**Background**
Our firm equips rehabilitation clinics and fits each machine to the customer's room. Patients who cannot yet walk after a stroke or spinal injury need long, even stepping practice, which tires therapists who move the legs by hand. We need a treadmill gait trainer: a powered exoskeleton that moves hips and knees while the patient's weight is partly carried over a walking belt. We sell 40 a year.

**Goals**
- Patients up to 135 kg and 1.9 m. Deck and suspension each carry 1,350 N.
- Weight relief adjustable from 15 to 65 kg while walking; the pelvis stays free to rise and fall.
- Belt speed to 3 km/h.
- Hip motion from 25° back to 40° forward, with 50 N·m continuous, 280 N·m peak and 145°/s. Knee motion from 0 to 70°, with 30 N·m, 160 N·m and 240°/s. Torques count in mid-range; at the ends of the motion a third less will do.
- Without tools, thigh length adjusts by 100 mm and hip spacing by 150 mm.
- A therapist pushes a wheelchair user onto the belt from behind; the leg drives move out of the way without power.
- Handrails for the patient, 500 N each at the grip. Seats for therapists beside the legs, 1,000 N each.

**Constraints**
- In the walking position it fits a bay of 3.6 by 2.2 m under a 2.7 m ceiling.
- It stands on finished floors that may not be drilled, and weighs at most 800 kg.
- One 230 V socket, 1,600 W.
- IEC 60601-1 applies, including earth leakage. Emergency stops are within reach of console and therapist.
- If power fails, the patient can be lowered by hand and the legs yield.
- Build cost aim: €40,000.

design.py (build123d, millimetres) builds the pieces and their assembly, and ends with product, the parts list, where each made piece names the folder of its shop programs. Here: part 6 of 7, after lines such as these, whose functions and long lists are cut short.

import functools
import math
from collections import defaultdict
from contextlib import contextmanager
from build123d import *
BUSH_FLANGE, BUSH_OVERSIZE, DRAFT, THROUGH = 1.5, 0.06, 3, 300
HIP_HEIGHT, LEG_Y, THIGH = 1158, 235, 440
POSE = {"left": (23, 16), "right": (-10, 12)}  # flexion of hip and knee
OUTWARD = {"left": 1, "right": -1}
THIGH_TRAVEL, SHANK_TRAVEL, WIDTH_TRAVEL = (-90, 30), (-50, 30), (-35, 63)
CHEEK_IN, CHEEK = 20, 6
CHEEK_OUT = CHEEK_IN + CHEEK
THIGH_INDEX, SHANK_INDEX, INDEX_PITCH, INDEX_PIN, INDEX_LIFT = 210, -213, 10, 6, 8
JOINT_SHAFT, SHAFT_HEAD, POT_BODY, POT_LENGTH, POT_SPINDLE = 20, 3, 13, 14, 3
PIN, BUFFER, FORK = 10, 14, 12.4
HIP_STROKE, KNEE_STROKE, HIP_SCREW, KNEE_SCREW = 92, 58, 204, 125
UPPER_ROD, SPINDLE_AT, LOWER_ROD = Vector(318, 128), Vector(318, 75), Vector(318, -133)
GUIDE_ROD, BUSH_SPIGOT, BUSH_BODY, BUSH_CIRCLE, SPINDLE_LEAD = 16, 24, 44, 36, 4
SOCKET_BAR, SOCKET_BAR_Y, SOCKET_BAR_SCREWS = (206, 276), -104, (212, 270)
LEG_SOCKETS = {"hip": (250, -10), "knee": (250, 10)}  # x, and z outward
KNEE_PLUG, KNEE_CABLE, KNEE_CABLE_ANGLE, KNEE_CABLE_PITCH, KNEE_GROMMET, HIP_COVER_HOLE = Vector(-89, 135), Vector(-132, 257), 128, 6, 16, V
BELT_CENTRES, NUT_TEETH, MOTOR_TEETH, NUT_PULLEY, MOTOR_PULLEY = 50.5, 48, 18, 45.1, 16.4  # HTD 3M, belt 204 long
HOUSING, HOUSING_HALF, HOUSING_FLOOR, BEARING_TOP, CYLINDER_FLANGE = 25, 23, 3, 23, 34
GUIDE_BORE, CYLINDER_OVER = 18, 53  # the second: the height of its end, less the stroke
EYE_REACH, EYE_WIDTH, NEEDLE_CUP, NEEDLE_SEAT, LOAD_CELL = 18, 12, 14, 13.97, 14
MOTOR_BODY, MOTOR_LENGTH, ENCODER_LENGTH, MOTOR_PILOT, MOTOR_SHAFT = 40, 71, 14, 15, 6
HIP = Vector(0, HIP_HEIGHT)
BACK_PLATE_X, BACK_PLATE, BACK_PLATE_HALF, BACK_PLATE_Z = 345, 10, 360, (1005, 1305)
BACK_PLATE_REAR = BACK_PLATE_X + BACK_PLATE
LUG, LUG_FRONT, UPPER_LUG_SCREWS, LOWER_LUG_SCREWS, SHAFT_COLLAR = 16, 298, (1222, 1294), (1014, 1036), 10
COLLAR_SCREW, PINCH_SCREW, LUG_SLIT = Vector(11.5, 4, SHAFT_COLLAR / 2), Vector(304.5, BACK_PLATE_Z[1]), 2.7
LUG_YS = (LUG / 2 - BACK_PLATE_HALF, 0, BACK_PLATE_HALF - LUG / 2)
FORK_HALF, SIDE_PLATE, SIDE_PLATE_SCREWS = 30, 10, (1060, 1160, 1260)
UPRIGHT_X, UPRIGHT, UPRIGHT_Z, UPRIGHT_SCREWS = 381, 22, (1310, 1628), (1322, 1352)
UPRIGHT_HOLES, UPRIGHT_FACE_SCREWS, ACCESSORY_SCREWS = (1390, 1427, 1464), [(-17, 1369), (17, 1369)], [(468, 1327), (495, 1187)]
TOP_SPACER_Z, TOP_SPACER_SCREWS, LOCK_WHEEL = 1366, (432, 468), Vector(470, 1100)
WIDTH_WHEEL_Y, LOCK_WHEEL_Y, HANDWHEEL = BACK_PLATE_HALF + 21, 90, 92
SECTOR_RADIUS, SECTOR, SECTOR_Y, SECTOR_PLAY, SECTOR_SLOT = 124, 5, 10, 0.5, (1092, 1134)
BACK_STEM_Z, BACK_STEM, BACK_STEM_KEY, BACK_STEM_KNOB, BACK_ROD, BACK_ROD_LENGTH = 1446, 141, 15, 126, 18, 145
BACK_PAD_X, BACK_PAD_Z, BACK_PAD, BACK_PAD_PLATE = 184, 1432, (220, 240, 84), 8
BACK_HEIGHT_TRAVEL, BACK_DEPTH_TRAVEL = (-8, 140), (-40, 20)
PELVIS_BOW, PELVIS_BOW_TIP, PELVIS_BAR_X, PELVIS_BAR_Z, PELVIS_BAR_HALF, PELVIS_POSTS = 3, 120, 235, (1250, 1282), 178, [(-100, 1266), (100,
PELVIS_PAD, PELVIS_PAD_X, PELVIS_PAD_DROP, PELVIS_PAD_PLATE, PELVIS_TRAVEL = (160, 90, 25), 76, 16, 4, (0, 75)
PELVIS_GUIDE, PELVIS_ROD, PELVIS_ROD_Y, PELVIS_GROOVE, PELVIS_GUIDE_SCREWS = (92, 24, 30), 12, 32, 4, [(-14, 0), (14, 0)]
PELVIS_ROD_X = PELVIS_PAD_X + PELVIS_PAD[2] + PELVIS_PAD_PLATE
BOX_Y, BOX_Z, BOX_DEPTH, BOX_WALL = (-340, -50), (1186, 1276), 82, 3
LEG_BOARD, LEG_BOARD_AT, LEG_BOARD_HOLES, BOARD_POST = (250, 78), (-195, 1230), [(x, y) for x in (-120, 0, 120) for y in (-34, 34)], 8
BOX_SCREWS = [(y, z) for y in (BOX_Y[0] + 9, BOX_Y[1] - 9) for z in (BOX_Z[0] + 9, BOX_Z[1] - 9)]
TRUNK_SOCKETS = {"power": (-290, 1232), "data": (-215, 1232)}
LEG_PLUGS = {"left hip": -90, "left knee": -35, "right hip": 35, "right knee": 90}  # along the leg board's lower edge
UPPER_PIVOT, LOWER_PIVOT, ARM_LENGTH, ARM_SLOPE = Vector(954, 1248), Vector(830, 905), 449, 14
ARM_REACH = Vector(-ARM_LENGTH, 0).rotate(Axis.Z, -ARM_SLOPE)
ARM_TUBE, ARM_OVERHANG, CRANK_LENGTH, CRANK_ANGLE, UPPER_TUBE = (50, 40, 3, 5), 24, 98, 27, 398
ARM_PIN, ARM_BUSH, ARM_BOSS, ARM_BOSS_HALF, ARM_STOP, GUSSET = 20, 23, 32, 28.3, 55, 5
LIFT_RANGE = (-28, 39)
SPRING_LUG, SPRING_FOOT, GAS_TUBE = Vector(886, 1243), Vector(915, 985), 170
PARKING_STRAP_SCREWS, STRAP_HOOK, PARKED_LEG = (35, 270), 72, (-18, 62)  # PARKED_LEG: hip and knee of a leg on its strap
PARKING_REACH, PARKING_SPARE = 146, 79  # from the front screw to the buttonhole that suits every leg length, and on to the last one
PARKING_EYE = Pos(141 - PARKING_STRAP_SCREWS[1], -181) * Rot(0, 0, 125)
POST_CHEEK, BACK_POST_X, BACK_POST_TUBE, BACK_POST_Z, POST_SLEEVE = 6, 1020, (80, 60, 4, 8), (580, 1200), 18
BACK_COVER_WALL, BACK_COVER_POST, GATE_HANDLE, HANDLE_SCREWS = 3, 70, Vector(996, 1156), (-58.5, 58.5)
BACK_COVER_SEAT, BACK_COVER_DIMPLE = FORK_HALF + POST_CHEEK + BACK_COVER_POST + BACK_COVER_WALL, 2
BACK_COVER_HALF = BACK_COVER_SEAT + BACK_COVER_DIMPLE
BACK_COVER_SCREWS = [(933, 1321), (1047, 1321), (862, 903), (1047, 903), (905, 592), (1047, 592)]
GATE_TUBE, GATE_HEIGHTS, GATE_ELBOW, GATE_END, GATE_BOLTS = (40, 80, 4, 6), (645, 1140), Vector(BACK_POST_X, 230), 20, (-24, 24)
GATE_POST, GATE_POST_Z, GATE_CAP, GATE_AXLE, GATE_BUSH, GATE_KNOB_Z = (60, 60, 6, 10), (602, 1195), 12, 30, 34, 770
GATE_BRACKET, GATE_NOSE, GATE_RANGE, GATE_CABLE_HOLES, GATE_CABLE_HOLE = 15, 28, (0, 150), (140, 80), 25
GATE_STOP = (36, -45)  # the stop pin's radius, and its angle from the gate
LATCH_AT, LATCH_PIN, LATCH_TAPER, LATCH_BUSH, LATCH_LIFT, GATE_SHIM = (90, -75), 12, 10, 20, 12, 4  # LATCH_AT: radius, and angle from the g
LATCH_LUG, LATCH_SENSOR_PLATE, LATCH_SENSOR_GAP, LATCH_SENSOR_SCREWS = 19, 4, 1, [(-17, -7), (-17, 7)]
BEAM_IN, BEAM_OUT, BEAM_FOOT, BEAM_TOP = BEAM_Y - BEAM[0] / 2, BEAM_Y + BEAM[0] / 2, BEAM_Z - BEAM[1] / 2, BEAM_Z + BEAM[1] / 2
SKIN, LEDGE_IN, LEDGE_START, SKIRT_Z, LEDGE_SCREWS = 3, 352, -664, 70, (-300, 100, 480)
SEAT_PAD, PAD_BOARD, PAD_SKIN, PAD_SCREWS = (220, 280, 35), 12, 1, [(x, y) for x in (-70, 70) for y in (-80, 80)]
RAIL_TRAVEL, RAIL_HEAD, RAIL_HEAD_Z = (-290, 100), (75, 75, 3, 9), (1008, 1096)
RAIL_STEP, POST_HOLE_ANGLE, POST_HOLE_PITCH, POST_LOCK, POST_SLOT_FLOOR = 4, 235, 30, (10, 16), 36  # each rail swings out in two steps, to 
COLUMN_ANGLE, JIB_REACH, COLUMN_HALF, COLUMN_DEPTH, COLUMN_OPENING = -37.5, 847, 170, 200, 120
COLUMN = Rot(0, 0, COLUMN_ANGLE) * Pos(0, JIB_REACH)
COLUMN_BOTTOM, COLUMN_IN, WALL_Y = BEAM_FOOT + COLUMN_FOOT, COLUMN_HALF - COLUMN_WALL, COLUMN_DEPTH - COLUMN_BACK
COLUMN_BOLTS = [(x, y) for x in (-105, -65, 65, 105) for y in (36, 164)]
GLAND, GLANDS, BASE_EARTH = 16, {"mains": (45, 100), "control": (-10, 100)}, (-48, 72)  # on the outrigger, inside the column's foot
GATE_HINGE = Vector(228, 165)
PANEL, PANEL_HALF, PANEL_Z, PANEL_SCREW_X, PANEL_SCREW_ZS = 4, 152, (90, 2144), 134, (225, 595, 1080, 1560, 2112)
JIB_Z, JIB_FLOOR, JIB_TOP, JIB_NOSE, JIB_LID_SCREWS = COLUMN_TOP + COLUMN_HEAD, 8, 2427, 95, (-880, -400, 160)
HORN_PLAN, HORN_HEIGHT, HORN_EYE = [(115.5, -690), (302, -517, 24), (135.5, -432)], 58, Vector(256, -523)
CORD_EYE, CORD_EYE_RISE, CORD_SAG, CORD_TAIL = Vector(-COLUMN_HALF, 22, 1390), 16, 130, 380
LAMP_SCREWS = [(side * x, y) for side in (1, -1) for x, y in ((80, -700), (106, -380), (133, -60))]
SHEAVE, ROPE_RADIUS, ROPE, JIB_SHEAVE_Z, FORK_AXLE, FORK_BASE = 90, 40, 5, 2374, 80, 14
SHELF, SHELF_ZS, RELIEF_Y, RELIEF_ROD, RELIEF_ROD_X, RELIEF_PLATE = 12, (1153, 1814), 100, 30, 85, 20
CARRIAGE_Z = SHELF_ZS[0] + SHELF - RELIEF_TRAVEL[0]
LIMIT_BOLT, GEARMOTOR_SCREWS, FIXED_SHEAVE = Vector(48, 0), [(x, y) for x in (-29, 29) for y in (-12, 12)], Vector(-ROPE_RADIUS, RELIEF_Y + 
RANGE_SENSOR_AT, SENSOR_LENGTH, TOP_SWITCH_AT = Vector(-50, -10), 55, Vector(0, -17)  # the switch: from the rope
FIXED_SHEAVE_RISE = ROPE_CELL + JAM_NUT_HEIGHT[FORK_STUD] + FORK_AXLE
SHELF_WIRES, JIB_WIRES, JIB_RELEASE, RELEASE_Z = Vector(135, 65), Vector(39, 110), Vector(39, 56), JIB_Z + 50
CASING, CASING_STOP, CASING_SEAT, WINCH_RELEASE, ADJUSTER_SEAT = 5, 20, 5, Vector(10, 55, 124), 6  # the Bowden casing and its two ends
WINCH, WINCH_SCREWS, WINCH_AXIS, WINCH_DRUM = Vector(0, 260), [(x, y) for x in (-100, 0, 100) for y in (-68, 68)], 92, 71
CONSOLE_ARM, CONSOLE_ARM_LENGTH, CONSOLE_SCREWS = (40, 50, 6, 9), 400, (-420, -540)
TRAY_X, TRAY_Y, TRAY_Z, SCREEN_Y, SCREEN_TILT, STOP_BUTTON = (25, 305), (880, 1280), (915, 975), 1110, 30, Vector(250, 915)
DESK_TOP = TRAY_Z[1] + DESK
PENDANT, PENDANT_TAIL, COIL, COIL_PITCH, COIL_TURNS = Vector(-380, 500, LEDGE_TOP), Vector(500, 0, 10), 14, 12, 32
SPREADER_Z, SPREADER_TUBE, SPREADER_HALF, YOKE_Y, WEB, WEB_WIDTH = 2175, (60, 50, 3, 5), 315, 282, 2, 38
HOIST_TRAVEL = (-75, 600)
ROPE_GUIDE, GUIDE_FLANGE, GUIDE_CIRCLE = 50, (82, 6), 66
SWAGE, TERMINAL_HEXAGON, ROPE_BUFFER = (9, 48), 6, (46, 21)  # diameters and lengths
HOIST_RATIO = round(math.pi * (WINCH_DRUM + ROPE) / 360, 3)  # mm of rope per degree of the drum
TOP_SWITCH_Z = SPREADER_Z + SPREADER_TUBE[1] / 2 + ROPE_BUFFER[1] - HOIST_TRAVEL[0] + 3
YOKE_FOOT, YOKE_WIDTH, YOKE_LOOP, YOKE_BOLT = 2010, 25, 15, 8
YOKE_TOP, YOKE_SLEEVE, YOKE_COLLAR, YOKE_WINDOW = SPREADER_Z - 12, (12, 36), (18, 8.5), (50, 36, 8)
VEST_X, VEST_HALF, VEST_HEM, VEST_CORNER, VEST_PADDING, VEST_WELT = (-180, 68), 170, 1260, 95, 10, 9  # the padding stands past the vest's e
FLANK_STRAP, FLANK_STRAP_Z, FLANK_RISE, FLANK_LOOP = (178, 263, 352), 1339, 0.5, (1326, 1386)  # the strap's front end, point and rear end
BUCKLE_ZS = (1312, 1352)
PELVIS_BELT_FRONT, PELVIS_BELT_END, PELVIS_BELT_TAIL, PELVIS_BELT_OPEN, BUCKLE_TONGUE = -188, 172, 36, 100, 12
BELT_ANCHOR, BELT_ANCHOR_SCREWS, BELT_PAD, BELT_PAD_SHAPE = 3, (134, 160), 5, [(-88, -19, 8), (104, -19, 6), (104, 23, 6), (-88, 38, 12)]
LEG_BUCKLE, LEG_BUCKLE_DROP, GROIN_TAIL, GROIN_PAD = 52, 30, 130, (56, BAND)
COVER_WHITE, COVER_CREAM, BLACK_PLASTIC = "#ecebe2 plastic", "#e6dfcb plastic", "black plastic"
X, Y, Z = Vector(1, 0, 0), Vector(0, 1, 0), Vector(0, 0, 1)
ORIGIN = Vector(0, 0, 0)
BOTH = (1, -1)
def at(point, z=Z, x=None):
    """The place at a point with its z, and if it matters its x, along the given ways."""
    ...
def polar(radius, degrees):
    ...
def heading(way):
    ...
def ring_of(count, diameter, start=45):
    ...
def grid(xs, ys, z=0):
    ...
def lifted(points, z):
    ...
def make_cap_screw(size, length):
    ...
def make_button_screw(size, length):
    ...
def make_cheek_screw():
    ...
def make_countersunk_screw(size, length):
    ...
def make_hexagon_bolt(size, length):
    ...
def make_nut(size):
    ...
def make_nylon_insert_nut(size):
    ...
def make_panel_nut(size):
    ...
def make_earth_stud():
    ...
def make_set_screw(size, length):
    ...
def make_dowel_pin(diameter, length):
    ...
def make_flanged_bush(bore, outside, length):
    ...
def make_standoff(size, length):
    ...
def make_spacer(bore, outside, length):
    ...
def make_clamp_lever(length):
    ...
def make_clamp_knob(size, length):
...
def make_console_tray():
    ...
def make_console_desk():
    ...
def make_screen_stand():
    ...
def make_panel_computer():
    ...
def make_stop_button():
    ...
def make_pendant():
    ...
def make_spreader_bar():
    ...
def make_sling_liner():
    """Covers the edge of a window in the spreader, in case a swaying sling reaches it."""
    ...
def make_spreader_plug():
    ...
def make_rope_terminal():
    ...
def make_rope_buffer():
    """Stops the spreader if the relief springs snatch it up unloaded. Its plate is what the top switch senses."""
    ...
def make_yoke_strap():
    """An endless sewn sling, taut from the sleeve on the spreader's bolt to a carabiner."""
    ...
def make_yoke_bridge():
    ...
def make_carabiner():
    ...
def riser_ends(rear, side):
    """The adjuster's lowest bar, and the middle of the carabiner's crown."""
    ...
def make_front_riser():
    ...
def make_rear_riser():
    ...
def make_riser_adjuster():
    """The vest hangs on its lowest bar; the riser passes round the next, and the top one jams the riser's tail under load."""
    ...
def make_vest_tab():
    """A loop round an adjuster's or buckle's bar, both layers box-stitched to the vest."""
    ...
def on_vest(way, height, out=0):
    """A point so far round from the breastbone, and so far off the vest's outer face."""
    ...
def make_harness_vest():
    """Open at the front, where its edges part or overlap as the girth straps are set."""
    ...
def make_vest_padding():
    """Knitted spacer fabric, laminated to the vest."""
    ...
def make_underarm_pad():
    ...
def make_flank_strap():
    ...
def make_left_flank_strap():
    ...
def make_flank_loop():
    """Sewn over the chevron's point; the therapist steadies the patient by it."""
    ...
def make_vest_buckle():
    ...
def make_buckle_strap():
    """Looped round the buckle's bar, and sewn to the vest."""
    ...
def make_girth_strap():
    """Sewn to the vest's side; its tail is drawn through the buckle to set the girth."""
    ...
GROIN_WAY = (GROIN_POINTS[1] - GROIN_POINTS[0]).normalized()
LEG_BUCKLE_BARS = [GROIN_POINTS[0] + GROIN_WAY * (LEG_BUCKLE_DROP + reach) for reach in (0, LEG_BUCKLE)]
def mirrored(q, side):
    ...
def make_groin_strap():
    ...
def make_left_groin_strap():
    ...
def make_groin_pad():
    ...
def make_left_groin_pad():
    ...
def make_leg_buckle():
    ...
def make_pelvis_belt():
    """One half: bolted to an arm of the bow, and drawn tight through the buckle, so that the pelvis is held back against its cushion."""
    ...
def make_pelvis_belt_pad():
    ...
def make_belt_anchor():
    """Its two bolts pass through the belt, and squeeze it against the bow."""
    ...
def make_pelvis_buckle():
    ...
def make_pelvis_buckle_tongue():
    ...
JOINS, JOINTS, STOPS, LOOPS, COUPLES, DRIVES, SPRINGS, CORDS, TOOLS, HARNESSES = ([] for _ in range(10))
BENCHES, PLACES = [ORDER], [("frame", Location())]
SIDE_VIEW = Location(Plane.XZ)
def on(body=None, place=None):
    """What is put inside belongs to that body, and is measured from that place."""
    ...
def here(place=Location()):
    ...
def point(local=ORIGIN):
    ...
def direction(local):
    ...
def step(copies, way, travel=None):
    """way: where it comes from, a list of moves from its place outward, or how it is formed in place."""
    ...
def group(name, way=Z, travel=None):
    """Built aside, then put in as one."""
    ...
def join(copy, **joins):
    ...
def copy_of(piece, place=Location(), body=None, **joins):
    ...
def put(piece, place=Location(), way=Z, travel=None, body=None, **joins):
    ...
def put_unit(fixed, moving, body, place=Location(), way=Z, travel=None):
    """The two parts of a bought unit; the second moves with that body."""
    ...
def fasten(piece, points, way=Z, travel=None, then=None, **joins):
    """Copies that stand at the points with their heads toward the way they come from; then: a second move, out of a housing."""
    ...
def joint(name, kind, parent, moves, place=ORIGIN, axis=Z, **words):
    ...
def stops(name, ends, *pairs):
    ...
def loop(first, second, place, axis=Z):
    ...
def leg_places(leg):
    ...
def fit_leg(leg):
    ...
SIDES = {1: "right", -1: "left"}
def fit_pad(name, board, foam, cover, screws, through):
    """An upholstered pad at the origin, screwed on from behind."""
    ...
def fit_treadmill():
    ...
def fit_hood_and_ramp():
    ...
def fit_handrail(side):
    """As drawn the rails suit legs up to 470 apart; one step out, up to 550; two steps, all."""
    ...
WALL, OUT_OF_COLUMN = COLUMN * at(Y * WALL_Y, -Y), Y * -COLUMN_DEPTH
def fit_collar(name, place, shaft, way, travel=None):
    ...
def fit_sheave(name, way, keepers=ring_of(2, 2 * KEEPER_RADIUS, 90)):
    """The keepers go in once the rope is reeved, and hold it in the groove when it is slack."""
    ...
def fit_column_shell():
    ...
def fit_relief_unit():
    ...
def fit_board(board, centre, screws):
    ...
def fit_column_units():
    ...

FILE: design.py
def fit_jib():
    deck = JIB_Z + JIB_FLOOR
    with group("jib"):
        floor = put(make_jib_floor(), Z * JIB_Z)
        for x in RIB_XS:
            put(make_jib_rib(), at(X * x, X), weld=floor)
        wall = put(make_jib_wall(), travel=130, weld=floor)
        put(make_jib_back(), at(Y * COLUMN_DEPTH, -Y), Y, weld=[floor, wall])
        horn = put(make_horn_wall(), Z * deck, weld=floor)
        put(make_horn_lid(), Z * (deck + HORN_HEIGHT), weld=horn)
        with on(place=here(at((CHEEK_OUT, LAMP_AT.X, LAMP_AT.Y), X))):
            put(make_led_bar(), way=Y)
            fasten(make_button_screw(4, 8), grid(LAMP_HOLES, [0], 2))
        with on(place=here(at((0, -JIB_REACH, JIB_Z), -Z, -X))):
            put(make_rope_guide())
            fasten(make_countersunk_screw(4, 12), lifted(ring_of(4, GUIDE_CIRCLE, 0), GUIDE_FLANGE[1]))
        put(make_casing_stop(), HORN_EYE + Z * JIB_Z, -Z)
        put(make_top_switch(), TOP_SWITCH_AT + (0, -JIB_REACH, TOP_SWITCH_Z), travel=160)
        put(make_panel_nut(12), TOP_SWITCH_AT + (0, -JIB_REACH, deck), travel=130)
        for name, y, keepers in zip(("root sheave", "tip sheave"), JIB_SHEAVE_YS, JIB_KEEPERS):
            with on(place=here(at((0, y, JIB_SHEAVE_Z), X))):
                fit_sheave(name, Y, keepers)
        fasten(make_grommet(9, 14, JIB_FLOOR), lifted([JIB_WIRES, JIB_RELEASE], deck), travel=140, snap="Jib floor-1")
        fasten(make_grommet(8, 12, SKIN), [HORN_PORT], -JIB_OUTWARD, snap="Jib wall-1")
        put(make_lamp_pane(), Z * JIB_Z, -Z)
        fit_panel_screws(LAMP_SCREWS, PANEL - JIB_Z, -1)
    fasten(make_cap_screw(10, 30), lifted(COLUMN_BOLTS, deck))


def fit_console():
    with group("console"):
        tray = put(make_console_tray())
        desk = put(make_console_desk(), Z * TRAY_Z[1], weld=tray)
        fasten(make_stop_button(), [STOP_BUTTON + Z * DESK_TOP])
        fasten(make_panel_nut(22), [STOP_BUTTON + Z * TRAY_Z[1]], -Z, 36, then=X * 90)
    fasten(make_hexagon_bolt(6, 12), in_column(grid(CONSOLE_SCREWS, [RELIEF_Y], TRAY_Z[0] + SKIN)))
    with group("screen"):
        put(make_screen_stand())
        with on(place=SCREEN):
            put(make_panel_computer(), Z * 4)
            fasten(make_button_screw(4, 10), VESA_100, -Z)
    fasten(make_button_screw(4, 8), lifted(STAND_SCREWS, DESK_TOP + 4))
    put(make_pendant(), PENDANT, rests="Right ledge-1")  # it has no holder: put down where the therapist stands


def fit_vest_straps(vest):
    put(make_vest_padding(), way=-Z, travel=220, glue=vest)
    for side, strap in zip(BOTH, (make_flank_strap(), make_left_flank_strap())):
        put(make_underarm_pad(), at(X * sum(VEST_X) * (side < 0), x=X * side), Y * side, sew=vest)
        put(strap, way=Y * side, sew=vest)
        put(make_flank_loop(), at(mirrored(on_vest(FLANK_STRAP[1], 0), side), x=X * side), Y * side, sew=vest)
    for z in BUCKLE_ZS:
        buckle, = fasten(make_vest_buckle(), [(VEST_X[0] - WEB - 0.6, 0, z)], -X)
        for strap, side in ((make_buckle_strap(), 1), (make_girth_strap(), -1)):
            put(strap, at((VEST_X[0], 0, z), -X, Y * side), "threaded", sew=vest, tie=buckle)
    for side, strap, padding in ((1, make_groin_strap(), make_groin_pad()), (-1, make_left_groin_strap(), make_left_groin_pad())):
        bar = mirrored(LEG_BUCKLE_BARS[0], side)
        buckle = put(make_leg_buckle(), at(bar, Y * side, GROIN_WAY), Y * side)
        put(make_vest_tab(), at(bar, GROIN_WAY, Y * side), "threaded", sew=vest)
        put(padding, way="threaded", sew=put(strap, way="threaded", sew=vest, tie=buckle))


def fit_yoke(vest, side):
    """From the vest up: tabs, adjusters, risers, carabiners and slings, each captive in the next."""
    slings = []
    for rear, strap, way in ((False, make_front_riser(), -X), (True, make_rear_riser(), X)):
        foot, crown = riser_ends(rear, side)
        rise = crown - foot
        upright = Vector(0, rise.Y, rise.Z)
        taut = at(foot, rise, upright.cross(way))
        put(make_riser_adjuster(), taut, way)
        put(make_vest_tab(), at(foot, upright, way), "threaded", sew=vest)
        put(make_carabiner(), taut * Pos(0, 0, rise.length) * Location(Plane.YZ), way)
        put(strap, taut, "threaded")
        slings.append(put(make_yoke_strap(), at(Y * side * YOKE_Y, x=way), "threaded"))
    put(make_yoke_bridge(), at(Y * side * YOKE_Y, x=X * -side), Y * side, sew=slings)
    put(make_spacer(YOKE_BOLT + 0.4, *YOKE_SLEEVE), at((-YOKE_SLEEVE[1] / 2, side * YOKE_Y, YOKE_TOP), X), X, tie=slings)


def fit_spreader(winch):
    top, half = SPREADER_Z + SPREADER_TUBE[1] / 2, SPREADER_TUBE[0] / 2
    with group("harness", -X, 400), on("spreader"):
        bar = put(make_spreader_bar(), Z * SPREADER_Z)
        fasten(make_rope_terminal(), [Z * top])
        fasten(make_nylon_insert_nut(10), [Z * (top - SPREADER_TUBE[1])], -Z, 20)
        put(make_rope_buffer(), Z * top, glue=bar)
        for side in BOTH:
            put(make_sling_liner(), (0, side * YOKE_Y, top - SPREADER_TUBE[1]), -Z, glue=bar)
        with group("vest", -Z, 100):
            vest = put(make_harness_vest())
            fit_vest_straps(vest)
            for side in BOTH:
                fit_yoke(vest, side)
        for side in BOTH:
            for way in (X, -X):
                put(make_spacer(YOKE_BOLT + 0.4, *YOKE_COLLAR), at(way * YOKE_SLEEVE[1] / 2 + (0, side * YOKE_Y, YOKE_TOP), way), Y * side)
            fasten(make_button_screw(YOKE_BOLT, 70), [(-half, side * YOKE_Y, YOKE_TOP)], -X)
            fasten(make_nylon_insert_nut(YOKE_BOLT), [(half, side * YOKE_Y, YOKE_TOP)], X, 20)
            fasten(make_spreader_plug(), [(0, side * SPREADER_HALF, SPREADER_Z)], Y * side, press=bar)
    fit_pelvis_belt()
    joint("hoist", "cord", "frame", "spreader", Z * JIB_SHEAVE_Z, -Z, range=list(HOIST_TRAVEL))
    COUPLES.append({"follows": "hoist", "drive": "winch drum", "ratio": HOIST_RATIO, "drum": winch[1]})
    DRIVES.append({"joint": "winch drum", "by": winch, "rated": 114, "peak": 170, "speed": 45, "brake": True})

    def round_sheave(centre, across_way, angles):
        return [Vector(centre) + (across_way * math.cos(math.radians(a)) + Z * math.sin(math.radians(a))) * ROPE_RADIUS for a in angles]

    with on(place=COLUMN):
        fixed = round_sheave(FIXED_SHEAVE + Z * (SHELF_ZS[1] + SHELF + FIXED_SHEAVE_RISE), X, (180, 90, 0))
        moving = round_sheave((0, RELIEF_Y, CARRIAGE_Z + RELIEF_PLATE + FORK_AXLE), Y, (0, -90, 180))
        root, tip = (round_sheave((0, y, JIB_SHEAVE_Z), Y, angles) for y, angles in zip(JIB_SHEAVE_YS, ((0, 90), (90, 180))))
        way = [("frame", (fixed[0].X, fixed[0].Y, WINCH.Y), Z), *zip(["frame"] * 3, fixed, (Z, X, -Z)), *zip(["relief"] * 3, moving, (-Z, -Y, Z)),
               *zip(["frame"] * 4, root + tip, (Z, -Y, -Y, -Z)), ("spreader", (0, -JIB_REACH, top + TERMINAL_HEXAGON + SWAGE[1]), -Z)]
        for stretch in (way[:-1], way[-2:]):
            CORDS.append({"d": ROPE, "finish": "light grey plastic", "through": [[body, point(q), direction(d)] for body, q, d in stretch]})
        socket = Vector(WINCH_RELEASE.X, WALL_Y - WINCH_RELEASE.Z, WINCH.Y + WINCH_RELEASE.Y + 10 + ADJUSTER_SEAT)
        casing = [(HORN_EYE + Z * (JIB_Z + CASING_SEAT), Z), (HORN_EYE + Z * (JIB_Z + 16), Z), (HORN_EYE + (-45, 3, RELEASE_Z), -X), (HORN_PORT, -JIB_OUTWARD), ((70, HORN_EYE.Y + 70, RELEASE_Z), Y),
                  (JIB_RELEASE + (0, -45, RELEASE_Z), Y), (JIB_RELEASE + Z * (JIB_Z + JIB_FLOOR), -Z), (JIB_RELEASE + Z * SHELF_ZS[0], -Z), (socket + Z * 12, -Z), (socket, -Z)]
        CORDS.append({"d": CASING, "finish": BLACK_PLASTIC, "through": [["frame", point(q), direction(d)] for q, d in casing]})
        # The release cord, crimped to the Bowden core, hangs slack from the horn to an eye on the column, where it is knotted; a pull anywhere on it lets the patient down.
        horn, eye = HORN_EYE + Z * JIB_Z, CORD_EYE - X * CORD_EYE_RISE
        span = eye - horn
        cord = [(horn, -Z), (horn - Z * 20, -Z), (horn + span * 0.5 - Z * CORD_SAG, span.normalized()), (eye, Y), (eye + (0, 14, -25), -Z), (eye + (0, 14, -CORD_TAIL), -Z)]
        CORDS.append({"d": 4, "finish": "#cf7f74 plastic", "through": [["frame", point(q), direction(d)] for q, d in cord]})


# ---------------------------------------------------------------- fitting: gate, parallelogram and pelvis frame

BEHIND_PELVIS = at(X * BACK_PLATE_REAR, X)
RAILS_DOWN = {"left handrail": RAIL_TRAVEL[0], "right handrail": RAIL_TRAVEL[0]}
UNBUCKLED = {f"{leg} pelvis belt": PELVIS_BELT_OPEN for leg in OUTWARD}
RAILS_OUT = {f"{leg} handrail {name}": value for leg in OUTWARD for name, value in (("lock", POST_UNLOCKED), ("width", 2 * RAIL_STEP))}


def along(start, way):
    """The place of a tube that lies in the plane of the drawing."""
    return at(start, way, Z.cross(Vector(way)))


def shortest(link, travel):
    return {f"{link} length pin": INDEX_LIFT, f"{link} length": travel[0]}


def fit_gate(plate):
    with on(place=COLUMN * Pos(GATE_HINGE)):
        bush, = fasten(make_latch_bush(), lifted([LATCH_SEAT], GATE_BRACKET_ZS[0] + GATE_BRACKET), press=plate)
        with on(place=here(Pos(0, 0, GATE_BRACKET_ZS[0]) * UNDER_LATCH)):
            put(make_latch_sensor_plate())
            fasten(make_button_screw(4, 12), lifted(LATCH_SENSOR_SCREWS, LATCH_SENSOR_PLATE))
            put(make_latch_switch(), Z * (LATCH_TAPER + LATCH_SENSOR_GAP - GATE_BRACKET))
            put(make_panel_nut(8), Z * LATCH_SENSOR_PLATE)
    stop = GATE_AXIS + polar(*GATE_STOP).rotate(Axis.Z, heading(GATE_WAY))
    with group("gate", GATE_WAY, 120), on("gate"):
        post = put(make_gate_post(), at(GATE_AXIS, x=GATE_WAY))
        ends = [at(GATE_AXIS + Z * z, Z * side, GATE_WAY) for side, z in zip((-1, 1), GATE_POST_Z)]
        caps = [put(piece, at(GATE_AXIS + Z * z, x=GATE_WAY), Z * side, weld=post)
                for piece, side, z in ((make_gate_latch_arm(), -1, GATE_POST_Z[0] - GATE_CAP), (make_gate_post_cap(), 1, GATE_POST_Z[1]))]
        for z in GATE_HEIGHTS:
            tube = put(make_gate_tube(), along(GATE_AXIS + Z * z, GATE_WAY), GATE_WAY, weld=post)
            stub = put(make_gate_stub(), along(GATE_ELBOW + Z * z, -Y), -Y, weld=tube)
            put(make_gate_end_plate(), along(GATE_ELBOW + (0, -GATE_STUB, z), -Y), -Y, weld=stub)
        for end, cap in zip(ends, caps):
            put(make_flanged_bush(GATE_AXLE, GATE_BUSH, GATE_CAP), end * Pos(0, 0, GATE_CAP), Plane(end).z_dir, press=cap)
        cable_holes = GATE_AXIS + GATE_WAY.normalized() * GATE_CABLE_HOLES[0], Vector(BACK_POST_X, GATE_CABLE_HOLES[1])  # in the lower tube they drain the pretreatment bath
        for q, wall in zip(lifted(cable_holes, GATE_HEIGHTS[1] - GATE_TUBE[1] / 2), (tube, stub)):
            fasten(make_grommet(22, GATE_CABLE_HOLE, GATE_TUBE[2]), [q], -Z, snap=wall)
    put(make_gate_shim(), GATE_AXIS + Z * (GATE_POST_Z[1] + GATE_CAP + BUSH_FLANGE), GATE_WAY)
    put(make_gate_axle(), GATE_AXIS, travel=680)
    with on(place=COLUMN):
        fasten(make_set_screw(8, 12), [GATE_HINGE + (GATE_AXLE / 2 + 12, 0, z + GATE_BRACKET / 2) for z in GATE_BRACKET_ZS], X)
    with on("gate", at(GATE_AXIS, x=GATE_WAY)):
        seat = polar(*LATCH_AT) + Z * GATE_POST_Z[0]
        latch = put_unit(make_gate_latch(), make_gate_latch_pin(), "gate latch", seat)
        joint("gate latch", "slide", "gate", "gate latch", seat, range=[0, LATCH_LIFT], holds_by=latch)
        stops("gate latch", (0, LATCH_LIFT), latch)
    with on("gate"):
        pin = put(make_dowel_pin(PIN, 30), stop + Z * (GATE_POST_Z[0] - 31), -Z, press=caps[0])
        fasten(make_wing_knob(6, 20), [GATE_AXIS + GATE_WAY.normalized() * (GATE_AXLE / 2 + 20) + Z * GATE_KNOB_Z], GATE_WAY)  # it clamps the open gate on its axle
    # All by hand: the belt is unbuckled, the orthosis is raised and bolted, its legs are buttoned to the parking straps at the lengths set, and its hips are wound in.
    # The left rail goes down; the patient keeps the right one.
    parked = UNBUCKLED | {"left handrail": RAIL_TRAVEL[0], "lift": LIFT_RANGE[1], "gate latch": LATCH_LIFT, "width wheel": WIDTH_TRAVEL[0] * 360 / SPINDLE_LEAD}
    for leg in POSE:
        parked |= {f"{leg} {axis}": angle - drawn for axis, angle, drawn in zip(("hip", "knee"), PARKED_LEG, POSE[leg])}
    joint("gate", "hinge", "frame", "gate", GATE_AXIS + Z * GATE_KNOB_Z, range=list(GATE_RANGE), holds_by=[latch[1], bush], after=parked)
    stops("gate", GATE_RANGE, (pin, plate))


def fit_arm_bushes(bosses, pivots):
    for boss_copy, pivot in zip(bosses, pivots):
        for side in BOTH:
            fasten(make_flanged_bush(ARM_PIN, ARM_BUSH, 20), [pivot + Z * side * ARM_BOSS_HALF], Z * side, press=boss_copy)
    for body, pivot in zip(("gate", "pelvis"), pivots):
        put(make_arm_pin(), pivot, travel=65, body=body)

def fit_back_post():
    """Post, parallelogram and gas spring. Gives the hold for the trunk cables."""
    face, half = FORK_HALF + POST_CHEEK, ARM_TUBE[1] / 2
    upper_front, lower_front = PELVIS_PIVOTS
    spring_way = SPRING_LUG - SPRING_FOOT
    put(make_right_back_post_cover(), travel=120)
    with group("back post", travel=140):
        post = put(make_back_post(), at(X * BACK_POST_X, Y))
        fasten(make_post_sleeve(), grid([BACK_POST_X], GATE_BOLT_ZS), weld=post)
        cheeks = [put(make_back_post_cheek(), Z * z, Z * z, weld=post) for z in (-face, FORK_HALF)]
        with group("upper arm", -X, 160), on("upper arm"):
            crank = put(make_upper_arm_crank(), along(upper_front, polar(1, CRANK_ANGLE)))
            tube = put(make_upper_arm_tube(), along(upper_front + polar(CRANK_LENGTH, CRANK_ANGLE), -ARM_REACH), X, weld=crank)
            gussets = [put(make_arm_gusset(), Z * z, Z * z, weld=tube) for z in (-half - GUSSET, half)]
            bosses = [put(make_arm_boss(), UPPER_PIVOT, weld=gussets), put(make_arm_boss(), upper_front, weld=crank)]
            fit_arm_bushes(bosses, (UPPER_PIVOT, upper_front))
            hook = upper_front + polar(STRAP_HOOK, CRANK_ANGLE) + Z * half
            with group("strap hook", travel=20):  # the foot lifters' straps hang here between sessions
                put(make_button_screw(6, 20), hook + Z * 11)
                put(make_nut(6), hook, -Z, 20)
            with on("gas spring"):
                spring = put_unit(make_gas_spring_tube(), make_gas_spring_rod(), "gas spring rod", along(SPRING_FOOT, spring_way), -spring_way)
            put(make_dowel_pin(PIN, 50), SPRING_LUG - Z * 25, press=gussets)
        with on("lower arm"):
            with group("lower arm", -X, 160):
                lower = put(make_lower_arm(), along(LOWER_PIVOT, ARM_REACH))
                put(make_lock_sector(), at(lower_front + Z * SECTOR_Y, x=-ARM_REACH), Y, weld=lower)
                fit_arm_bushes([put(make_arm_boss(), q, weld=lower) for q in (LOWER_PIVOT, lower_front)], (LOWER_PIVOT, lower_front))
                with on(place=here(at(LOWER_PIVOT + Z * half, x=-ARM_REACH))):
                    put(make_parking_strap_tip(), PARKING_EYE * Pos(0, 0, WEB), sew=put(make_parking_strap()))
                    fasten(make_strap_button(), [(PARKING_REACH - PARKING_STRAP_SCREWS[1], 0, -2 * half)], -Z)
                    put(make_right_parking_strap(), (-PARKING_STRAP_SCREWS[1], 0, -2 * half - WEB), "threaded")
                    for x, under in zip(PARKING_STRAP_SCREWS, (0, WEB)):
                        fasten(make_button_screw(6, 60), [(-x, 0, WEB)])
                        fasten(make_nylon_insert_nut(6), [(-x, 0, -2 * half - under)], -Z)
            tail = LOWER_PIVOT + polar(ARM_STOP, -ARM_SLOPE)
            pin = put(make_dowel_pin(PIN, 80), tail - Z * 40, travel=90, press=lower)
            buffers = [fasten(make_stop_buffer(), [tail + Z * side * FORK_HALF], Z * side, press=pin)[0] for side in (-1, 1)]
        put(make_dowel_pin(PIN, 80), SPRING_FOOT - Z * 40, travel=90, press=cheeks)
        for side in BOTH:
            fasten(make_hexagon_bolt(10, 25), lifted((UPPER_PIVOT, LOWER_PIVOT), side * face), Z * side)
            fasten(make_standoff(6, BACK_COVER_POST), lifted(BACK_COVER_SCREWS, side * face), Z * side)
        hold = tie(cheeks[0], (915, 862, -face), X, 2 * TRUNK_CABLE, -Z)
    fasten(make_cap_screw(10, 90), grid([BACK_POST_X], GATE_BOLT_ZS, face))
    fit_panel_screws(BACK_COVER_SCREWS, BACK_COVER_SEAT, -1)
    # Only short legs need the lowest setting, and the harness is hoisted as the orthosis rises.
    cleared = RAILS_DOWN | UNBUCKLED | shortest("left shank", SHANK_TRAVEL) | shortest("right shank", SHANK_TRAVEL) | {"winch drum": math.ceil(HOIST_TRAVEL[0] / HOIST_RATIO), "pelvis pad depth": 15}
    joint("lift", "hinge", "gate", "upper arm", UPPER_PIVOT, -Z, range=list(LIFT_RANGE), after=cleared)
    stops("lift", LIFT_RANGE, (buffers[0], cheeks[0]))
    joint("pelvis", "hinge", "upper arm", "pelvis", upper_front)
    joint("lower arm", "hinge", "gate", "lower arm", LOWER_PIVOT, -Z)
    loop("lower arm", "pelvis", lower_front)
    joint("gas spring", "hinge", "gate", "gas spring", SPRING_FOOT)
    joint("gas spring rod", "slide", "gas spring", "gas spring rod", SPRING_FOOT + spring_way / 2, spring_way.normalized())
    SPRINGS.append({"copy": spring[1], "from": ["gate", point(SPRING_FOOT)], "to": ["upper arm", point(SPRING_LUG)]})
    loop("gas spring rod", "upper arm", SPRING_LUG)
    return hold


def fit_panel_screws(points, face, side=1):
    fasten(make_panel_screw(), lifted(points, side * face), Z * side)


def fit_back_pad():
    with on("back pad stem", at((UPRIGHT_X, 0, BACK_STEM_Z), -X, -Y)):
        with group("back pad stem"):
            stem = put(make_back_pad_stem())
            key = put(make_dowel_pin(8, 20), (0, BACK_STEM_KEY, -12), -Z, press=stem)
        knob, = fasten(make_clamp_knob(8, 32), [Z * -UPRIGHT], -Z)
        joint("back pad height", "slide", "pelvis", "back pad stem", axis=Y, range=list(BACK_HEIGHT_TRAVEL), holds_by=[knob, "Back pad upright-1"])
        stops("back pad height", BACK_HEIGHT_TRAVEL, (knob, "Back pad upright-1"), (key, "Back pad upright-1"))
        reach = UPRIGHT_X - BACK_PAD_X
        with group("back rest", travel=100), on("back pad"):
            rod = put(make_back_pad_rod(), at(Z * reach, -Z, -X))
            put(make_back_pad_plate(), (0, BACK_PAD_Z - BACK_STEM_Z, reach))
            fasten(make_countersunk_screw(8, 25), [Z * (reach + BACK_PAD_PLATE)])
            with on(place=here((0, BACK_PAD_Z - BACK_STEM_Z, reach + BACK_PAD_PLATE))):
                fit_pad("back pad", make_back_pad_board(), make_back_pad_foam(), make_back_pad_cover(), PAD_SCREWS, BACK_PAD_PLATE)
        knob = put(make_clamp_lever(14), at((-20, 0, BACK_STEM_KNOB), -X, -Z), -X)
        joint("back pad depth", "slide", "back pad stem", "back pad", Z * BACK_STEM_KNOB, range=list(BACK_DEPTH_TRAVEL), holds_by=[knob, rod])
        stops("back pad depth", BACK_DEPTH_TRAVEL, (knob, rod))


def fit_pelvis_pad():
    """The cushion slides on two rods through the bow, and a lever clamps one of them in its groove."""
    length, reach = PELVIS_GUIDE[2], PELVIS_BAR_X - PELVIS_ROD_X
    with on(place=BEHIND_BOW * Rot(0, 180, 0)):
        put(make_pelvis_pad_guide(), Z * -length, -Z)
        fasten(make_button_screw(5, 12), lifted(PELVIS_GUIDE_SCREWS, PELVIS_BOW))
        with group("pelvis pad"), on("pelvis pad"):
            plate = put(make_pelvis_pad_plate(), Z * reach)
            _, rod = fasten(make_pelvis_pad_rod(), lifted(PELVIS_RODS, reach), -Z)
            fasten(make_countersunk_screw(5, 20), lifted(PELVIS_RODS, reach + PELVIS_PAD_PLATE))
            put(make_pelvis_cushion(), (0, -PELVIS_PAD_DROP, reach + PELVIS_PAD_PLATE), glue=plate)  # by hook-and-loop tape
        lever = put(make_clamp_lever(14), at((PELVIS_ROD_Y + PELVIS_GROOVE + 14, 0, -length / 2), X, -Y), X, 20)
        joint("pelvis pad depth", "slide", "pelvis", "pelvis pad", (PELVIS_ROD_Y, 0, -length / 2), -Z, range=list(PELVIS_TRAVEL), holds_by=[lever, rod])
        stops("pelvis pad depth", PELVIS_TRAVEL, (lever, rod))


def fit_pelvis_belt():
    """Each half is bolted to the bow. It stays buckled while the legs walk; to let the patient in or out it is unbuckled and folded aside."""
    names = {side: f"{SIDES[side]} pelvis belt" for side in BOTH}
    with on("pelvis", Pos(0, 0, PELVIS_BELT_Z)):
        buckle = [copy_of(half, at((PELVIS_BELT_FRONT, side * LEG_BUCKLE / 2), -X, Y * -side), names[side])
                  for side, half in zip(BOTH, (make_pelvis_buckle(), make_pelvis_buckle_tongue()))]
        step(buckle, -X)
        for (side, name), half in zip(names.items(), buckle):
            face = PELVIS_BAR_HALF + WEB
            with on(name):
                belt = put(make_pelvis_belt(), at(ORIGIN, Z * side), "threaded")
                join(half, clamp=belt)
                put(make_pelvis_belt_pad(), at(Y * side * (face + BELT_PAD / 2), -Y), Y * side, 20, sew=belt)
            put(make_belt_anchor(), at(Y * side * face, Y * side), Y * side, 20)
            fasten(make_button_screw(6, 16), grid(BELT_ANCHOR_SCREWS, [side * (face + BELT_ANCHOR)]), Y * side)
            fasten(make_nylon_insert_nut(6), grid(BELT_ANCHOR_SCREWS, [side * (PELVIS_BAR_HALF - PELVIS_BOW)]), Y * -side)
            joint(name, "hinge", "pelvis", name, (PELVIS_BOW_TIP - 8, side * (face - WEB / 2), 0), Z * -side, range=[0, PELVIS_BELT_OPEN], flexes=belt, holds_by="hand")


def fit_rod_carriers(pieces, y, way):
    carriers = [copy_of(piece, Z * -y) for piece in pieces]
    step(carriers, way)
    fasten(make_countersunk_screw(5, 20), grid([BACK_PLATE_REAR], UPPER_LUG_SCREWS + LOWER_LUG_SCREWS, -y), X)
    return carriers


def fit_orthosis():
    put(make_back_plate(), at(X * BACK_PLATE_X, X, -Z))
    fit_rod_carriers([make_upper_lug(), make_lower_lug()], 0, -X)
    rod, _ = fasten(make_guide_rod(), [HIP + UPPER_ROD, HIP + LOWER_ROD], travel=380)
    with on("width wheel"):
        spindle = put(make_width_spindle(), HIP + SPINDLE_AT, travel=380)
        for leg, out in OUTWARD.items():
            fit_collar(f"{leg} spindle collar", at(HIP + SPINDLE_AT + Z * out * (LUG / 2 + 0.1), Z * out, Y * out), spindle, Z * out, 420)
    legs = {}
    for leg, out in OUTWARD.items():
        name, face = f"{leg} hip width", LEG_Y - CHEEK_OUT + WIDTH_TRAVEL[0] - SHAFT_COLLAR
        collar = fit_collar(f"{leg} stop collar", at(HIP + UPPER_ROD + Z * out * face, Z * out, Y * out), rod, Z * out, 220)
        with group(f"{leg} leg", Z * out, 240):
            legs[leg] = fit_leg(leg)
        outer = fit_collar(f"{leg} outer collar", at(HIP + UPPER_ROD + Z * out * (LEG_Y + CHEEK_OUT + WIDTH_TRAVEL[1]), Z * out, Y * out), rod, Z * out, 60)
        plate, = fit_rod_carriers([make_end_plate()], -out * LUG_YS[2], Z * out)
        join(plate, clamp=rod)
        fasten(make_cap_screw(5, 30), [PINCH_SCREW + Z * out * LUG_YS[2]], Y)
        fasten(make_ball_knob(), [HIP + LOWER_ROD + (0, -GUIDE_ROD / 2 - 13, out * LUG_YS[2])], -Y)
        joint(name, "slide", "pelvis", f"{leg} hip unit", HIP + UPPER_ROD + Z * out * LEG_Y, Z * out, range=list(WIDTH_TRAVEL))
        stops(name, WIDTH_TRAVEL, *((legs[leg]["hip"]["bush"], stop) for stop in (collar, outer)))
        COUPLES.append({"follows": name, "drive": "width wheel", "ratio": SPINDLE_LEAD / 360, "between": [legs[leg]["hip"]["nut"], spindle], "unit": True})
    with on("width wheel", here(at(HIP + SPINDLE_AT + Z * WIDTH_WHEEL_Y, x=polar(1, 65)))):
        put(make_width_handwheel())
        fasten(make_set_screw(6, 6), [(0, GUIDE_ROD / 2 + 6, -11)], Y)
    joint("width wheel", "hinge", "pelvis", "width wheel", HIP + SPINDLE_AT, range=[end * 360 / SPINDLE_LEAD for end in WIDTH_TRAVEL], after=RAILS_OUT)
    with on(place=BEHIND_PELVIS):
        fit_board(make_leg_board(), LEG_BOARD_AT, LEG_BOARD_HOLES)
        wire_junction_box()
        with group("junction box", travel=90):
            put(make_junction_box())
            fasten(make_trunk_socket(), lifted(TRUNK_SOCKETS.values(), BOX_DEPTH))
            fasten(make_panel_nut(17), lifted(TRUNK_SOCKETS.values(), BOX_DEPTH - BOX_WALL), -Z, BOX_DEPTH)
        fasten(make_cap_screw(4, 90), lifted(BOX_SCREWS, BOX_DEPTH))
    return legs


def fit_pelvis():
    face = FORK_HALF + SIDE_PLATE
    with group("holder", -X, 120):
        put(make_side_plate(), Z * SIDE_PLATE_YS[1])
        put(make_back_pad_upright(), at(X * UPRIGHT_X, X, -Z))
        put(make_top_spacer(), Y * TOP_SPACER_Z)
        put(make_side_plate(), Z * SIDE_PLATE_YS[0])
        for side in BOTH:
            fasten(make_button_screw(5, 20), lifted(HOLDER_SCREWS, side * face), Z * side)
            fasten(make_cheek_screw(), lifted(ACCESSORY_SCREWS, side * face), Z * side)
        fasten(make_button_screw(4, 8), [(UPRIGHT_X, z, y) for y, z in UPRIGHT_FACE_SCREWS], -X)
        with group("lock anvil", -Z):
            fasten(make_hexagon_bolt(10, 60), [LOCK_WHEEL + Z * (SECTOR_Y - SECTOR_PLAY - 60)], -Z)
            put(make_nut(10), at(LOCK_WHEEL - Z * face, -Z), travel=65)
        put(make_lock_handwheel(), at(LOCK_WHEEL + Z * LOCK_WHEEL_Y, x=Y))
    for side in BOTH:
        fasten(make_hexagon_bolt(10, 25), lifted(PELVIS_PIVOTS, side * face), Z * side)
    with group("orthosis", [X * -40, Y * 600, Z * -30, Y * 290, Z * 1200]):
        legs = fit_orthosis()
    fasten(make_button_screw(6, 20), [(BACK_PLATE_X, z, y) for y in SIDE_PLATE_YS for z in SIDE_PLATE_SCREWS], -X)
    with on(place=Location()):
        fasten(make_standoff(6, BACK_PLATE_X - PELVIS_BAR_X), [(BACK_PLATE_X, *q) for q in PELVIS_POSTS], -X, 20)
        with group("pelvis bow"):
            put(make_pelvis_bow())
            fit_pelvis_pad()
        fasten(make_button_screw(6, 12), [(PELVIS_BAR_X - PELVIS_BOW, *q) for q in PELVIS_POSTS], -X)
    fit_back_pad()
    with on(place=BEHIND_PELVIS):
        for k, centre in enumerate(TRUNK_SOCKETS.values(), 1):
            put(make_trunk_plug(), (*centre, BOX_DEPTH + 14), travel=15, press=f"Trunk socket-{k}")
    for leg, out in OUTWARD.items():
        with on(f"{leg} hip unit", leg_places(leg)[0]):
            for (axis, (x, z)), plug, socket in zip(LEG_SOCKETS.items(), (make_hip_plug(), make_knee_plug()), legs[leg]["hip"]["sockets"]):
                legs[leg][axis]["plug"], = fasten(plug, [(x, SOCKET_BAR_Y - 20, out * z)], -Y, 40, press=socket)
    return legs


def fit_all():
    fit_treadmill()
    with on(place=COLUMN):
        for title, bore in (("mains", TRUNK_CABLE), ("control", CONTROL_CABLE)):
            fasten(make_cable_gland(bore), [(*GLANDS[title], BEAM_FOOT)])
        fasten(make_earth_stud(), [(*BASE_EARTH, BEAM_FOOT + 1)])
        with group("column"):
            latch_plate = fit_column_shell()
        fasten(make_cap_screw(12, 35), lifted(COLUMN_BOLTS, COLUMN_BOTTOM), travel=180, then=OUT_OF_COLUMN)
        rope_cell = fit_relief_unit()
        winch = fit_column_units()
        fit_jib()
    for side in BOTH:
        fit_handrail(side)
    fit_gate(latch_plate)
    with on("gate", SIDE_VIEW):
        post_hold = fit_back_post()
    with on("pelvis", SIDE_VIEW):
        legs = fit_pelvis()
    fit_console()
    wire_all(legs, post_hold, rope_cell)
    with on("gate", SIDE_VIEW):
        with group("back post cover", travel=120):
            put(make_left_back_post_cover())
            put(make_gate_handle(), GATE_HANDLE + Z * BACK_COVER_HALF)
            fasten(make_button_screw(6, 12), [GATE_HANDLE + (0, y, BACK_COVER_HALF - BACK_COVER_WALL) for y in HANDLE_SCREWS], -Z)
        fit_panel_screws(BACK_COVER_SCREWS, BACK_COVER_SEAT)
    with on(place=COLUMN):
        put(make_jib_lid(), Z * JIB_TOP)
        fasten(make_button_screw(4, 10), grid(RIB_XS, JIB_LID_SCREWS, JIB_TOP + SKIN))
    with on(place=COLUMN * SIDE_VIEW):
        put(make_column_panel(), way=[Z * 8, Y * 120, Z * 40])
        fit_panel_screws(PANEL_SCREWS, PANEL)
    fit_hood_and_ramp()
    fit_spreader(winch)


# ---------------------------------------------------------------- wiring: the boards' sockets
# Each socket: its family, its place along the board's lower (-1) or upper (1) edge, and its nets from pin 1.

LEG_AXES = {title: title.upper().replace(" ", "_") for title in LEG_PLUGS}
SOCKET_PEGS = {("Mini-Fit", 4): (0, 6.6), ("Mini-Fit", 6): (4.2, 6.6), ("Mini-Fit", 8): (6.3, 6.6), ("Micro-Fit", 2): (0, 4.6), ("Micro-Fit", 4): (0, 4.6),
               ("Micro-Fit", 6): (0, 4.6), ("Micro-Fit", 8): (2.35, 4.6), ("Micro-Fit", 12): (5.35, 4.6)}  # to each side, and from the edge
AXIS_CABLE, TRUNK_CABLE, CONTROL_CABLE, TIE_MOUNT, PELVIS_TIES = 7, 7, 5, 3.5, 1028
BUS, POWER = ["+48V", "GND", "CANH", "CANL", "SAFE_A", "GND"], ["GND", "GND", "VLEGS", "VLEGS"]
RELIEF_SENSORS = {"cell": ("+5V", "ROPE_FORCE"), "carriage": ("+5V", "CARRIAGE_GAP"), "plate": ("+5V", "PLATE_GAP"), "top": ("+24V_CHAIN", "HEADROOM")}


def axis_nets(name, sixth=None, seventh=None):
    return ["+5V", "GND", f"{name}_ENC_A", f"{name}_ENC_B", f"{name}_MA", sixth, seventh, f"{name}_MB"]


LEG_BOARD_SOCKETS = {
    **{title: ("Mini-Fit", LEG_PLUGS[title], -1, axis_nets(name, f"{name}_ANGLE", f"{name}_FORCE")) for title, name in LEG_AXES.items()},
    "power": ("upright Mini-Fit", -97, 1, POWER),
    "data": ("upright Micro-Fit", -50, 1, BUS),
}
# No two sockets on one edge take the same plug.
CONTROL_BOARD_SOCKETS = {
    "console": ("Micro-Fit", -92, -1, ["+24V", "GND", "CANH", "CANL"]),
    "stop": ("XA", -74, -1, ["+24V_CHAIN", "CHAIN_A", "+24V_CHAIN", "CHAIN_B"]),
    "pendant": ("Micro-Fit", -53, -1, ["GND", "KEY_UP", "KEY_DOWN", "KEY_HALT", "CHAIN_A", "STOP_A", "CHAIN_B", "STOP_B"]),
    "inverter": ("XA", -31, -1, ["LATCHED", "GND", "CANH", "CANL", "SAFE_B"]),
    "winch": ("Mini-Fit", 25, -1, axis_nets("WINCH", "SAFE_A", "BRAKE")),
    "supply": ("Mini-Fit", 60, -1, ["GND"] * 3 + ["+48V_IN"] * 3),
    "power": ("Mini-Fit", 78, -1, POWER),
    "data": ("Micro-Fit", 93, -1, [net.replace("SAFE_A", "LATCHED") for net in BUS]),
    "preload": ("Mini-Fit", 25, 1, axis_nets("PRELOAD")),
    "sensors": ("Micro-Fit", 64, 1, [net for supply, signal in RELIEF_SENSORS.values() for net in (supply, "GND", signal)]),
    "lamp": ("Micro-Fit", 86, 1, ["+24V", "GND"]),
    "latch": ("XA", -15, -1, ["SAFE_A", "GND", "LATCHED"]),
}


def reference(sockets, title):
    return f"J{list(sockets).index(title) + 1}"


# ---------------------------------------------------------------- wiring: harnesses

SIGNAL_WIRE, LEG_AMPS = "AWG28 silicone", 3
COLOURS = ["red", "black", "white", "green", "brown", "yellow", "violet", "blue"]
AXIS_PINS = {"motor": (5, 8), "encoder": (1, 2, 3, 4), "pot": (1, 2, 6), "cell": (1, 2, 7)}
LEG_SENSORS, SENSOR_PINS = ("pot", "cell"), (1, 2, 6, 7)
SENSOR_CABLES, MOTOR_CABLE, POT_CABLE, JIB_CABLE = {3: 3, 4: 4}, 4.5, 2.4, 4.1  # diameters; the first by the number of cores
MOTOR_LEAD = Vector(BELT_CENTRES - 15.7, 0, HOUSING_FLOOR + MOTOR_LENGTH)
LEG_CABLE_LOOPS = {"left": 340, "right": 560}
MAINS_CORES = [("L", "brown"), ("N", "blue"), ("PE", "green-yellow")]


def end(copy, by, place, out, row=None, **words):
    return {"on": copy, "by": by, "at": point(place), "out": direction(Vector(out).normalized()), **({"row": direction(row)} if row else {}), **words}


def board_end(board, sockets, title):
    family, _, edge, nets = sockets[title]
    keying = {"keyed": f"cut to reach only the {title} socket"} if (family, len(nets)) == ("Mini-Fit", 8) else {}
    return {"board": f"{board} board-1", "ref": reference(sockets, title), "out": [1, 0, 0] if "upright" in family else [0, 0, edge], **keying}


def control_end(title):
    return board_end("Control", CONTROL_BOARD_SOCKETS, title)


def tie(copy, place, along, bundle, normal=Z, size=25, way=None):
    """Sticks a mount on a face of that copy, and gives the hold for a bundle of that diameter."""
    mount = put(make_tie_mount(size), at(place, normal, along), way or normal, 25, glue=copy)
    return {"tie": mount, "at": point(Vector(place) + normal * (TIE_MOUNT + bundle / 2 + 0.2)), "along": direction(Vector(along).normalized())}


def strand(nets, source, target, pins):
    """Single wires from a socket's pins to a sensor."""
    return [[nets[pin - 1], f"{source}.{pin}", f"{target}.{k}", f"{SIGNAL_WIRE} {COLOURS[pin - 1]}", 0.05] for k, pin in enumerate(pins, 1)]


def cable(kind, diameter, source, target, nets, amps, colours=COLOURS):
    """Pin to pin."""
    amps = amps if isinstance(amps, list) else [amps] * len(nets)
    return {"kind": kind, "d": diameter, "from": source, "to": target, "cores": [[net, str(k), str(k), colours[k - 1], amps[k - 1]] for k, net in enumerate(nets, 1) if net]}


def axis_cable(source, target, nets, amps):
    """A hybrid servo cable: the signal cores and the motor's pair each have a screen, grounded at the board."""
    heavy = [pin in AXIS_PINS["motor"] for pin in range(1, 9)]
    return cable("6x0.14+2x0.75 grey screened robot cable", AXIS_CABLE, source, target, nets, [amps if h else 0.4 for h in heavy], [c + " 0.75 mm2" * h for c, h in zip(COLOURS, heavy)])


def motor_cable(kind, diameter, source, nets, amps):
    """A motor's own lead: four cores for its encoder, and a heavier pair."""
    encoder, pair = AXIS_PINS["encoder"], AXIS_PINS["motor"]
    return {"kind": kind, "d": diameter, "from": source, "to": "motor",
            "cores": [[nets[pin - 1], str(pin), str(k), COLOURS[pin - 1] + " 0.5 mm2" * (pin in pair), amps if pin in pair else 0.05] for k, pin in enumerate(encoder + pair, 1)]}


def jacketed(kind, diameter, wires):
    """Wires between two ends as the cores of one cable."""
    source, target = (pin.split(".")[0] for pin in wires[0][1:3])
    return {"kind": kind, "d": diameter, "from": source, "to": target,
            "cores": [[net, start.split(".")[1], finish.split(".")[1], size.split()[-1], amps] for net, start, finish, size, amps in wires]}


def sensor_cable(wires):
    return jacketed(f"{len(wires)}x0.08 grey robot cable", SENSOR_CABLES[len(wires)], wires)


def harness(name, ends, holds, runs, **conductors):
    """Laid after the piece that was put last."""
    HARNESSES.append({"name": name, "after": BENCHES[-1][-1]["put"][0], "ends": ends, "holds": holds, "runs": runs, **conductors})


def motor_tie(parts):
    with on(place=parts["place"]):
        return {"relief": {"tie": parts["motor"], "at": point(MOTOR_LEAD + Z * 12), "along": direction(Z)}}


def drive_ends(parts, socket, stroke):
    with on(place=parts["place"]):
        return {"socket": socket, "motor": end(parts["motor"], "lead", MOTOR_LEAD, Z, Y),
                "cell": end(parts["cell"], "lead", (13, 0, stroke + CYLINDER_OVER + LOAD_CELL / 2), X, Y)}

def wire_leg(leg, hip, knee):
    """From the two sockets under the hip to motor, encoder, load cell and potentiometer of each joint."""
    out, (hip_place, _, knee_place, _) = OUTWARD[leg], leg_places(leg)
    hip_cheek, knee_cheek = (parts["cheeks"][out > 0] for parts in (hip, knee))

    def by(x, y, z):
        return point((x, y, out * z))

    def on_cheek(cheek, x, y, along, bundle, inside=False):
        return tie(cheek, (x, y, out * (CHEEK_IN if inside else CHEEK_OUT)), along, bundle, Z * (-out if inside else out), 12)

    def beside(holds, pitch=4.5):
        """The knee motor has a cable of its own, tied next to the sensors'."""
        return {f"motor {name}": hold | {"at": [round(v, 4) for v in Vector(hold["at"]) + Vector(hold["along"]).cross(Y) * pitch]} for name, hold in holds.items()}

    def wires(axis, target, pins=None):
        return strand(LEG_BOARD_SOCKETS[f"{leg} {axis}"][3], "socket", target, pins or AXIS_PINS[target])

    def motor_lead(axis):
        return motor_cable("4x0.05+2x0.5 grey robot cable", MOTOR_CABLE, "socket", LEG_BOARD_SOCKETS[f"{leg} {axis}"][3], LEG_AMPS)

    def fanned_out(cores, units):
        """Inside the knee cover the jacket is stripped, and its cores go on to the units."""
        stripped = {net: target for net, _, target, *_ in cores}
        return [[net, stripped[net], *rest] for unit in units for net, _, *rest in wires("knee", unit)]

    def pot_leads(axis, parts, cheek, pair, way, holds, run):
        """They come out of the hollow shaft and end in an inline plug. Gives the end that mates with it."""
        name, pair = f"{leg.title()} {axis}", Vector(*pair, out * (CHEEK_OUT + 2.5))
        ends = {"plug": end(cheek, "PicoBlade 3", pair, way, Z.cross(way), mates=f"{name}.pot"),
                "pot": end(parts["pot"], "lead", Z * out * (POT_LENGTH - CHEEK_OUT - SHAFT_HEAD), Z * out, X)}
        harness(f"{name} angle", ends, holds, [["plug", *run, by(0, 0, 30), "pot"]],
                cables=[jacketed("3x0.05 grey robot cable", POT_CABLE, [[net, target.replace("pot", "plug"), target, *rest] for net, _, target, *rest in wires(axis, "pot")])])
        return {"pot": end(cheek, "PicoBlade 3", pair, -way, Z.cross(way), mates=f"{name} angle.plug")}

    with on(f"{leg} hip unit", hip_place):
        sockets = [end(copy, "solder", (x, SOCKET_BAR_Y + 12, out * z), Y, X, pitch=1.7) for copy, (x, z) in zip(hip["sockets"], LEG_SOCKETS.values())]
        pot = pot_leads("hip", hip, hip_cheek, (170, 27), -X, {"shaft": on_cheek(hip_cheek, 32, 4, X, 3)}, [140, by(135, 16, 30), "shaft", 95, by(10, 2, 42)])
        holds = {"fan": on_cheek(hip_cheek, 271, -22, Y, 6)} | motor_tie(hip)
        harness(f"{leg.title()} hip", drive_ends(hip, sockets[0], HIP_STROKE) | pot, holds, [
            ["socket", 99, by(248, -72, 10), by(254, -56, 31), "fan"],
            ["fan", 145, by(280, 12, 32), by(296, 12, 16), by(272, -6, 4), "relief", 12, "motor"],
            ["fan", 110, by(282, 6, 32), by(302, 12, 20), by(298, 0, 3), "cell"],
            ["fan", 122, by(245, 10, 33), "pot"]], cables=[motor_lead("hip"), *(sensor_cable(wires("hip", unit)) for unit in LEG_SENSORS)])
        holds = {"foot": on_cheek(hip_cheek, 296, -36, -Y, 6), "rear": on_cheek(hip_cheek, 215, 44, X, 6),
                 "middle": on_cheek(hip_cheek, 74, 38, X, 6), "front": on_cheek(hip_cheek, -33, -2, (2, 1, 0), 6)}
        holds |= beside(holds)
        inside = {lane: ["socket", 89 + more, by(253, -73, 20), by(266, -68, 32), by(290, -60, 34), f"{lane}foot", 136 + more, by(292, 8, 33), by(262, 40, 33), f"{lane}rear",
                         144, f"{lane}middle", 120, by(10, 24, 33), f"{lane}front", 335 + 2 * more, by(-125, -28, 24)] for lane, more in (("", 0), ("motor ", 5))}
    with on(f"{leg} lower thigh", knee_place):
        pot = pot_leads("knee", knee, knee_cheek, (-66, 172), X, {"rib": on_cheek(knee_cheek, -14, 88, Y, 3), "shaft": on_cheek(knee_cheek, 0, 34, Y, 3)},
                        [112, by(-36, 150, 30), by(-30, 112, 30), "rib", 58, "shaft", 95, by(0, 10, 42)])
        fan = {"fan": on_cheek(knee_cheek, -118, 213, Y, 6, True)}
        grommet, outlet = f"Knee grommet-{1 if leg == 'left' else 2}", polar(1, KNEE_CABLE_ANGLE)
        entry = {"entry": {"by": grommet, "after": grommet, "at": point(KNEE_CABLE - outlet * 2 + outlet.cross(Z) * KNEE_CABLE_PITCH / 2), "along": direction(outlet)}}
        holds |= fan | beside(fan) | entry | beside(entry, KNEE_CABLE_PITCH) | motor_tie(knee)
        stripped = {"strip": {"on": knee_cheek, "by": "strip", "along": direction(-Y), "at": [round(v, 4) for v in Vector(holds["fan"]["at"]) + Vector(direction(Y * 8))]}}
        signals = wires("knee", "strip", SENSOR_PINS)
        harness(f"{leg.title()} knee", drive_ends(knee, sockets[1], KNEE_STROKE) | pot | stripped, holds, [
            *([*way, by(-180, 300, 8), f"{lane}entry"] for lane, way in inside.items()),
            ["motor entry", 48, "motor fan", 80, "relief", 12, "motor"], ["entry", 42, "strip", 8, "fan", 45, "cell"],
            ["fan", 115, by(-118, 160, 18), by(-100, 156, 28), "pot"]],
            cables=[motor_lead("knee"), sensor_cable(signals)], wires=fanned_out(signals, LEG_SENSORS))


def wire_junction_box():
    for k, (title, size, amps) in enumerate((("power", "AWG16 silicone", 2 * LEG_AMPS), ("data", "AWG22 silicone", 0.3)), 1):
        ends = {"board": board_end("Leg", LEG_BOARD_SOCKETS, title), "socket": end(f"Trunk socket-{k}", "solder", (*TRUNK_SOCKETS[title], BOX_DEPTH - 10), -Z, Y, pitch=3.4)}
        harness(f"Box {title}", ends, {}, [["board", 100, "socket"]],
                wires=[[net, f"board.{pin}", f"socket.{pin}", f"{size} {COLOURS[pin - 1]}", amps] for pin, net in enumerate(LEG_BOARD_SOCKETS[title][3], 1)])
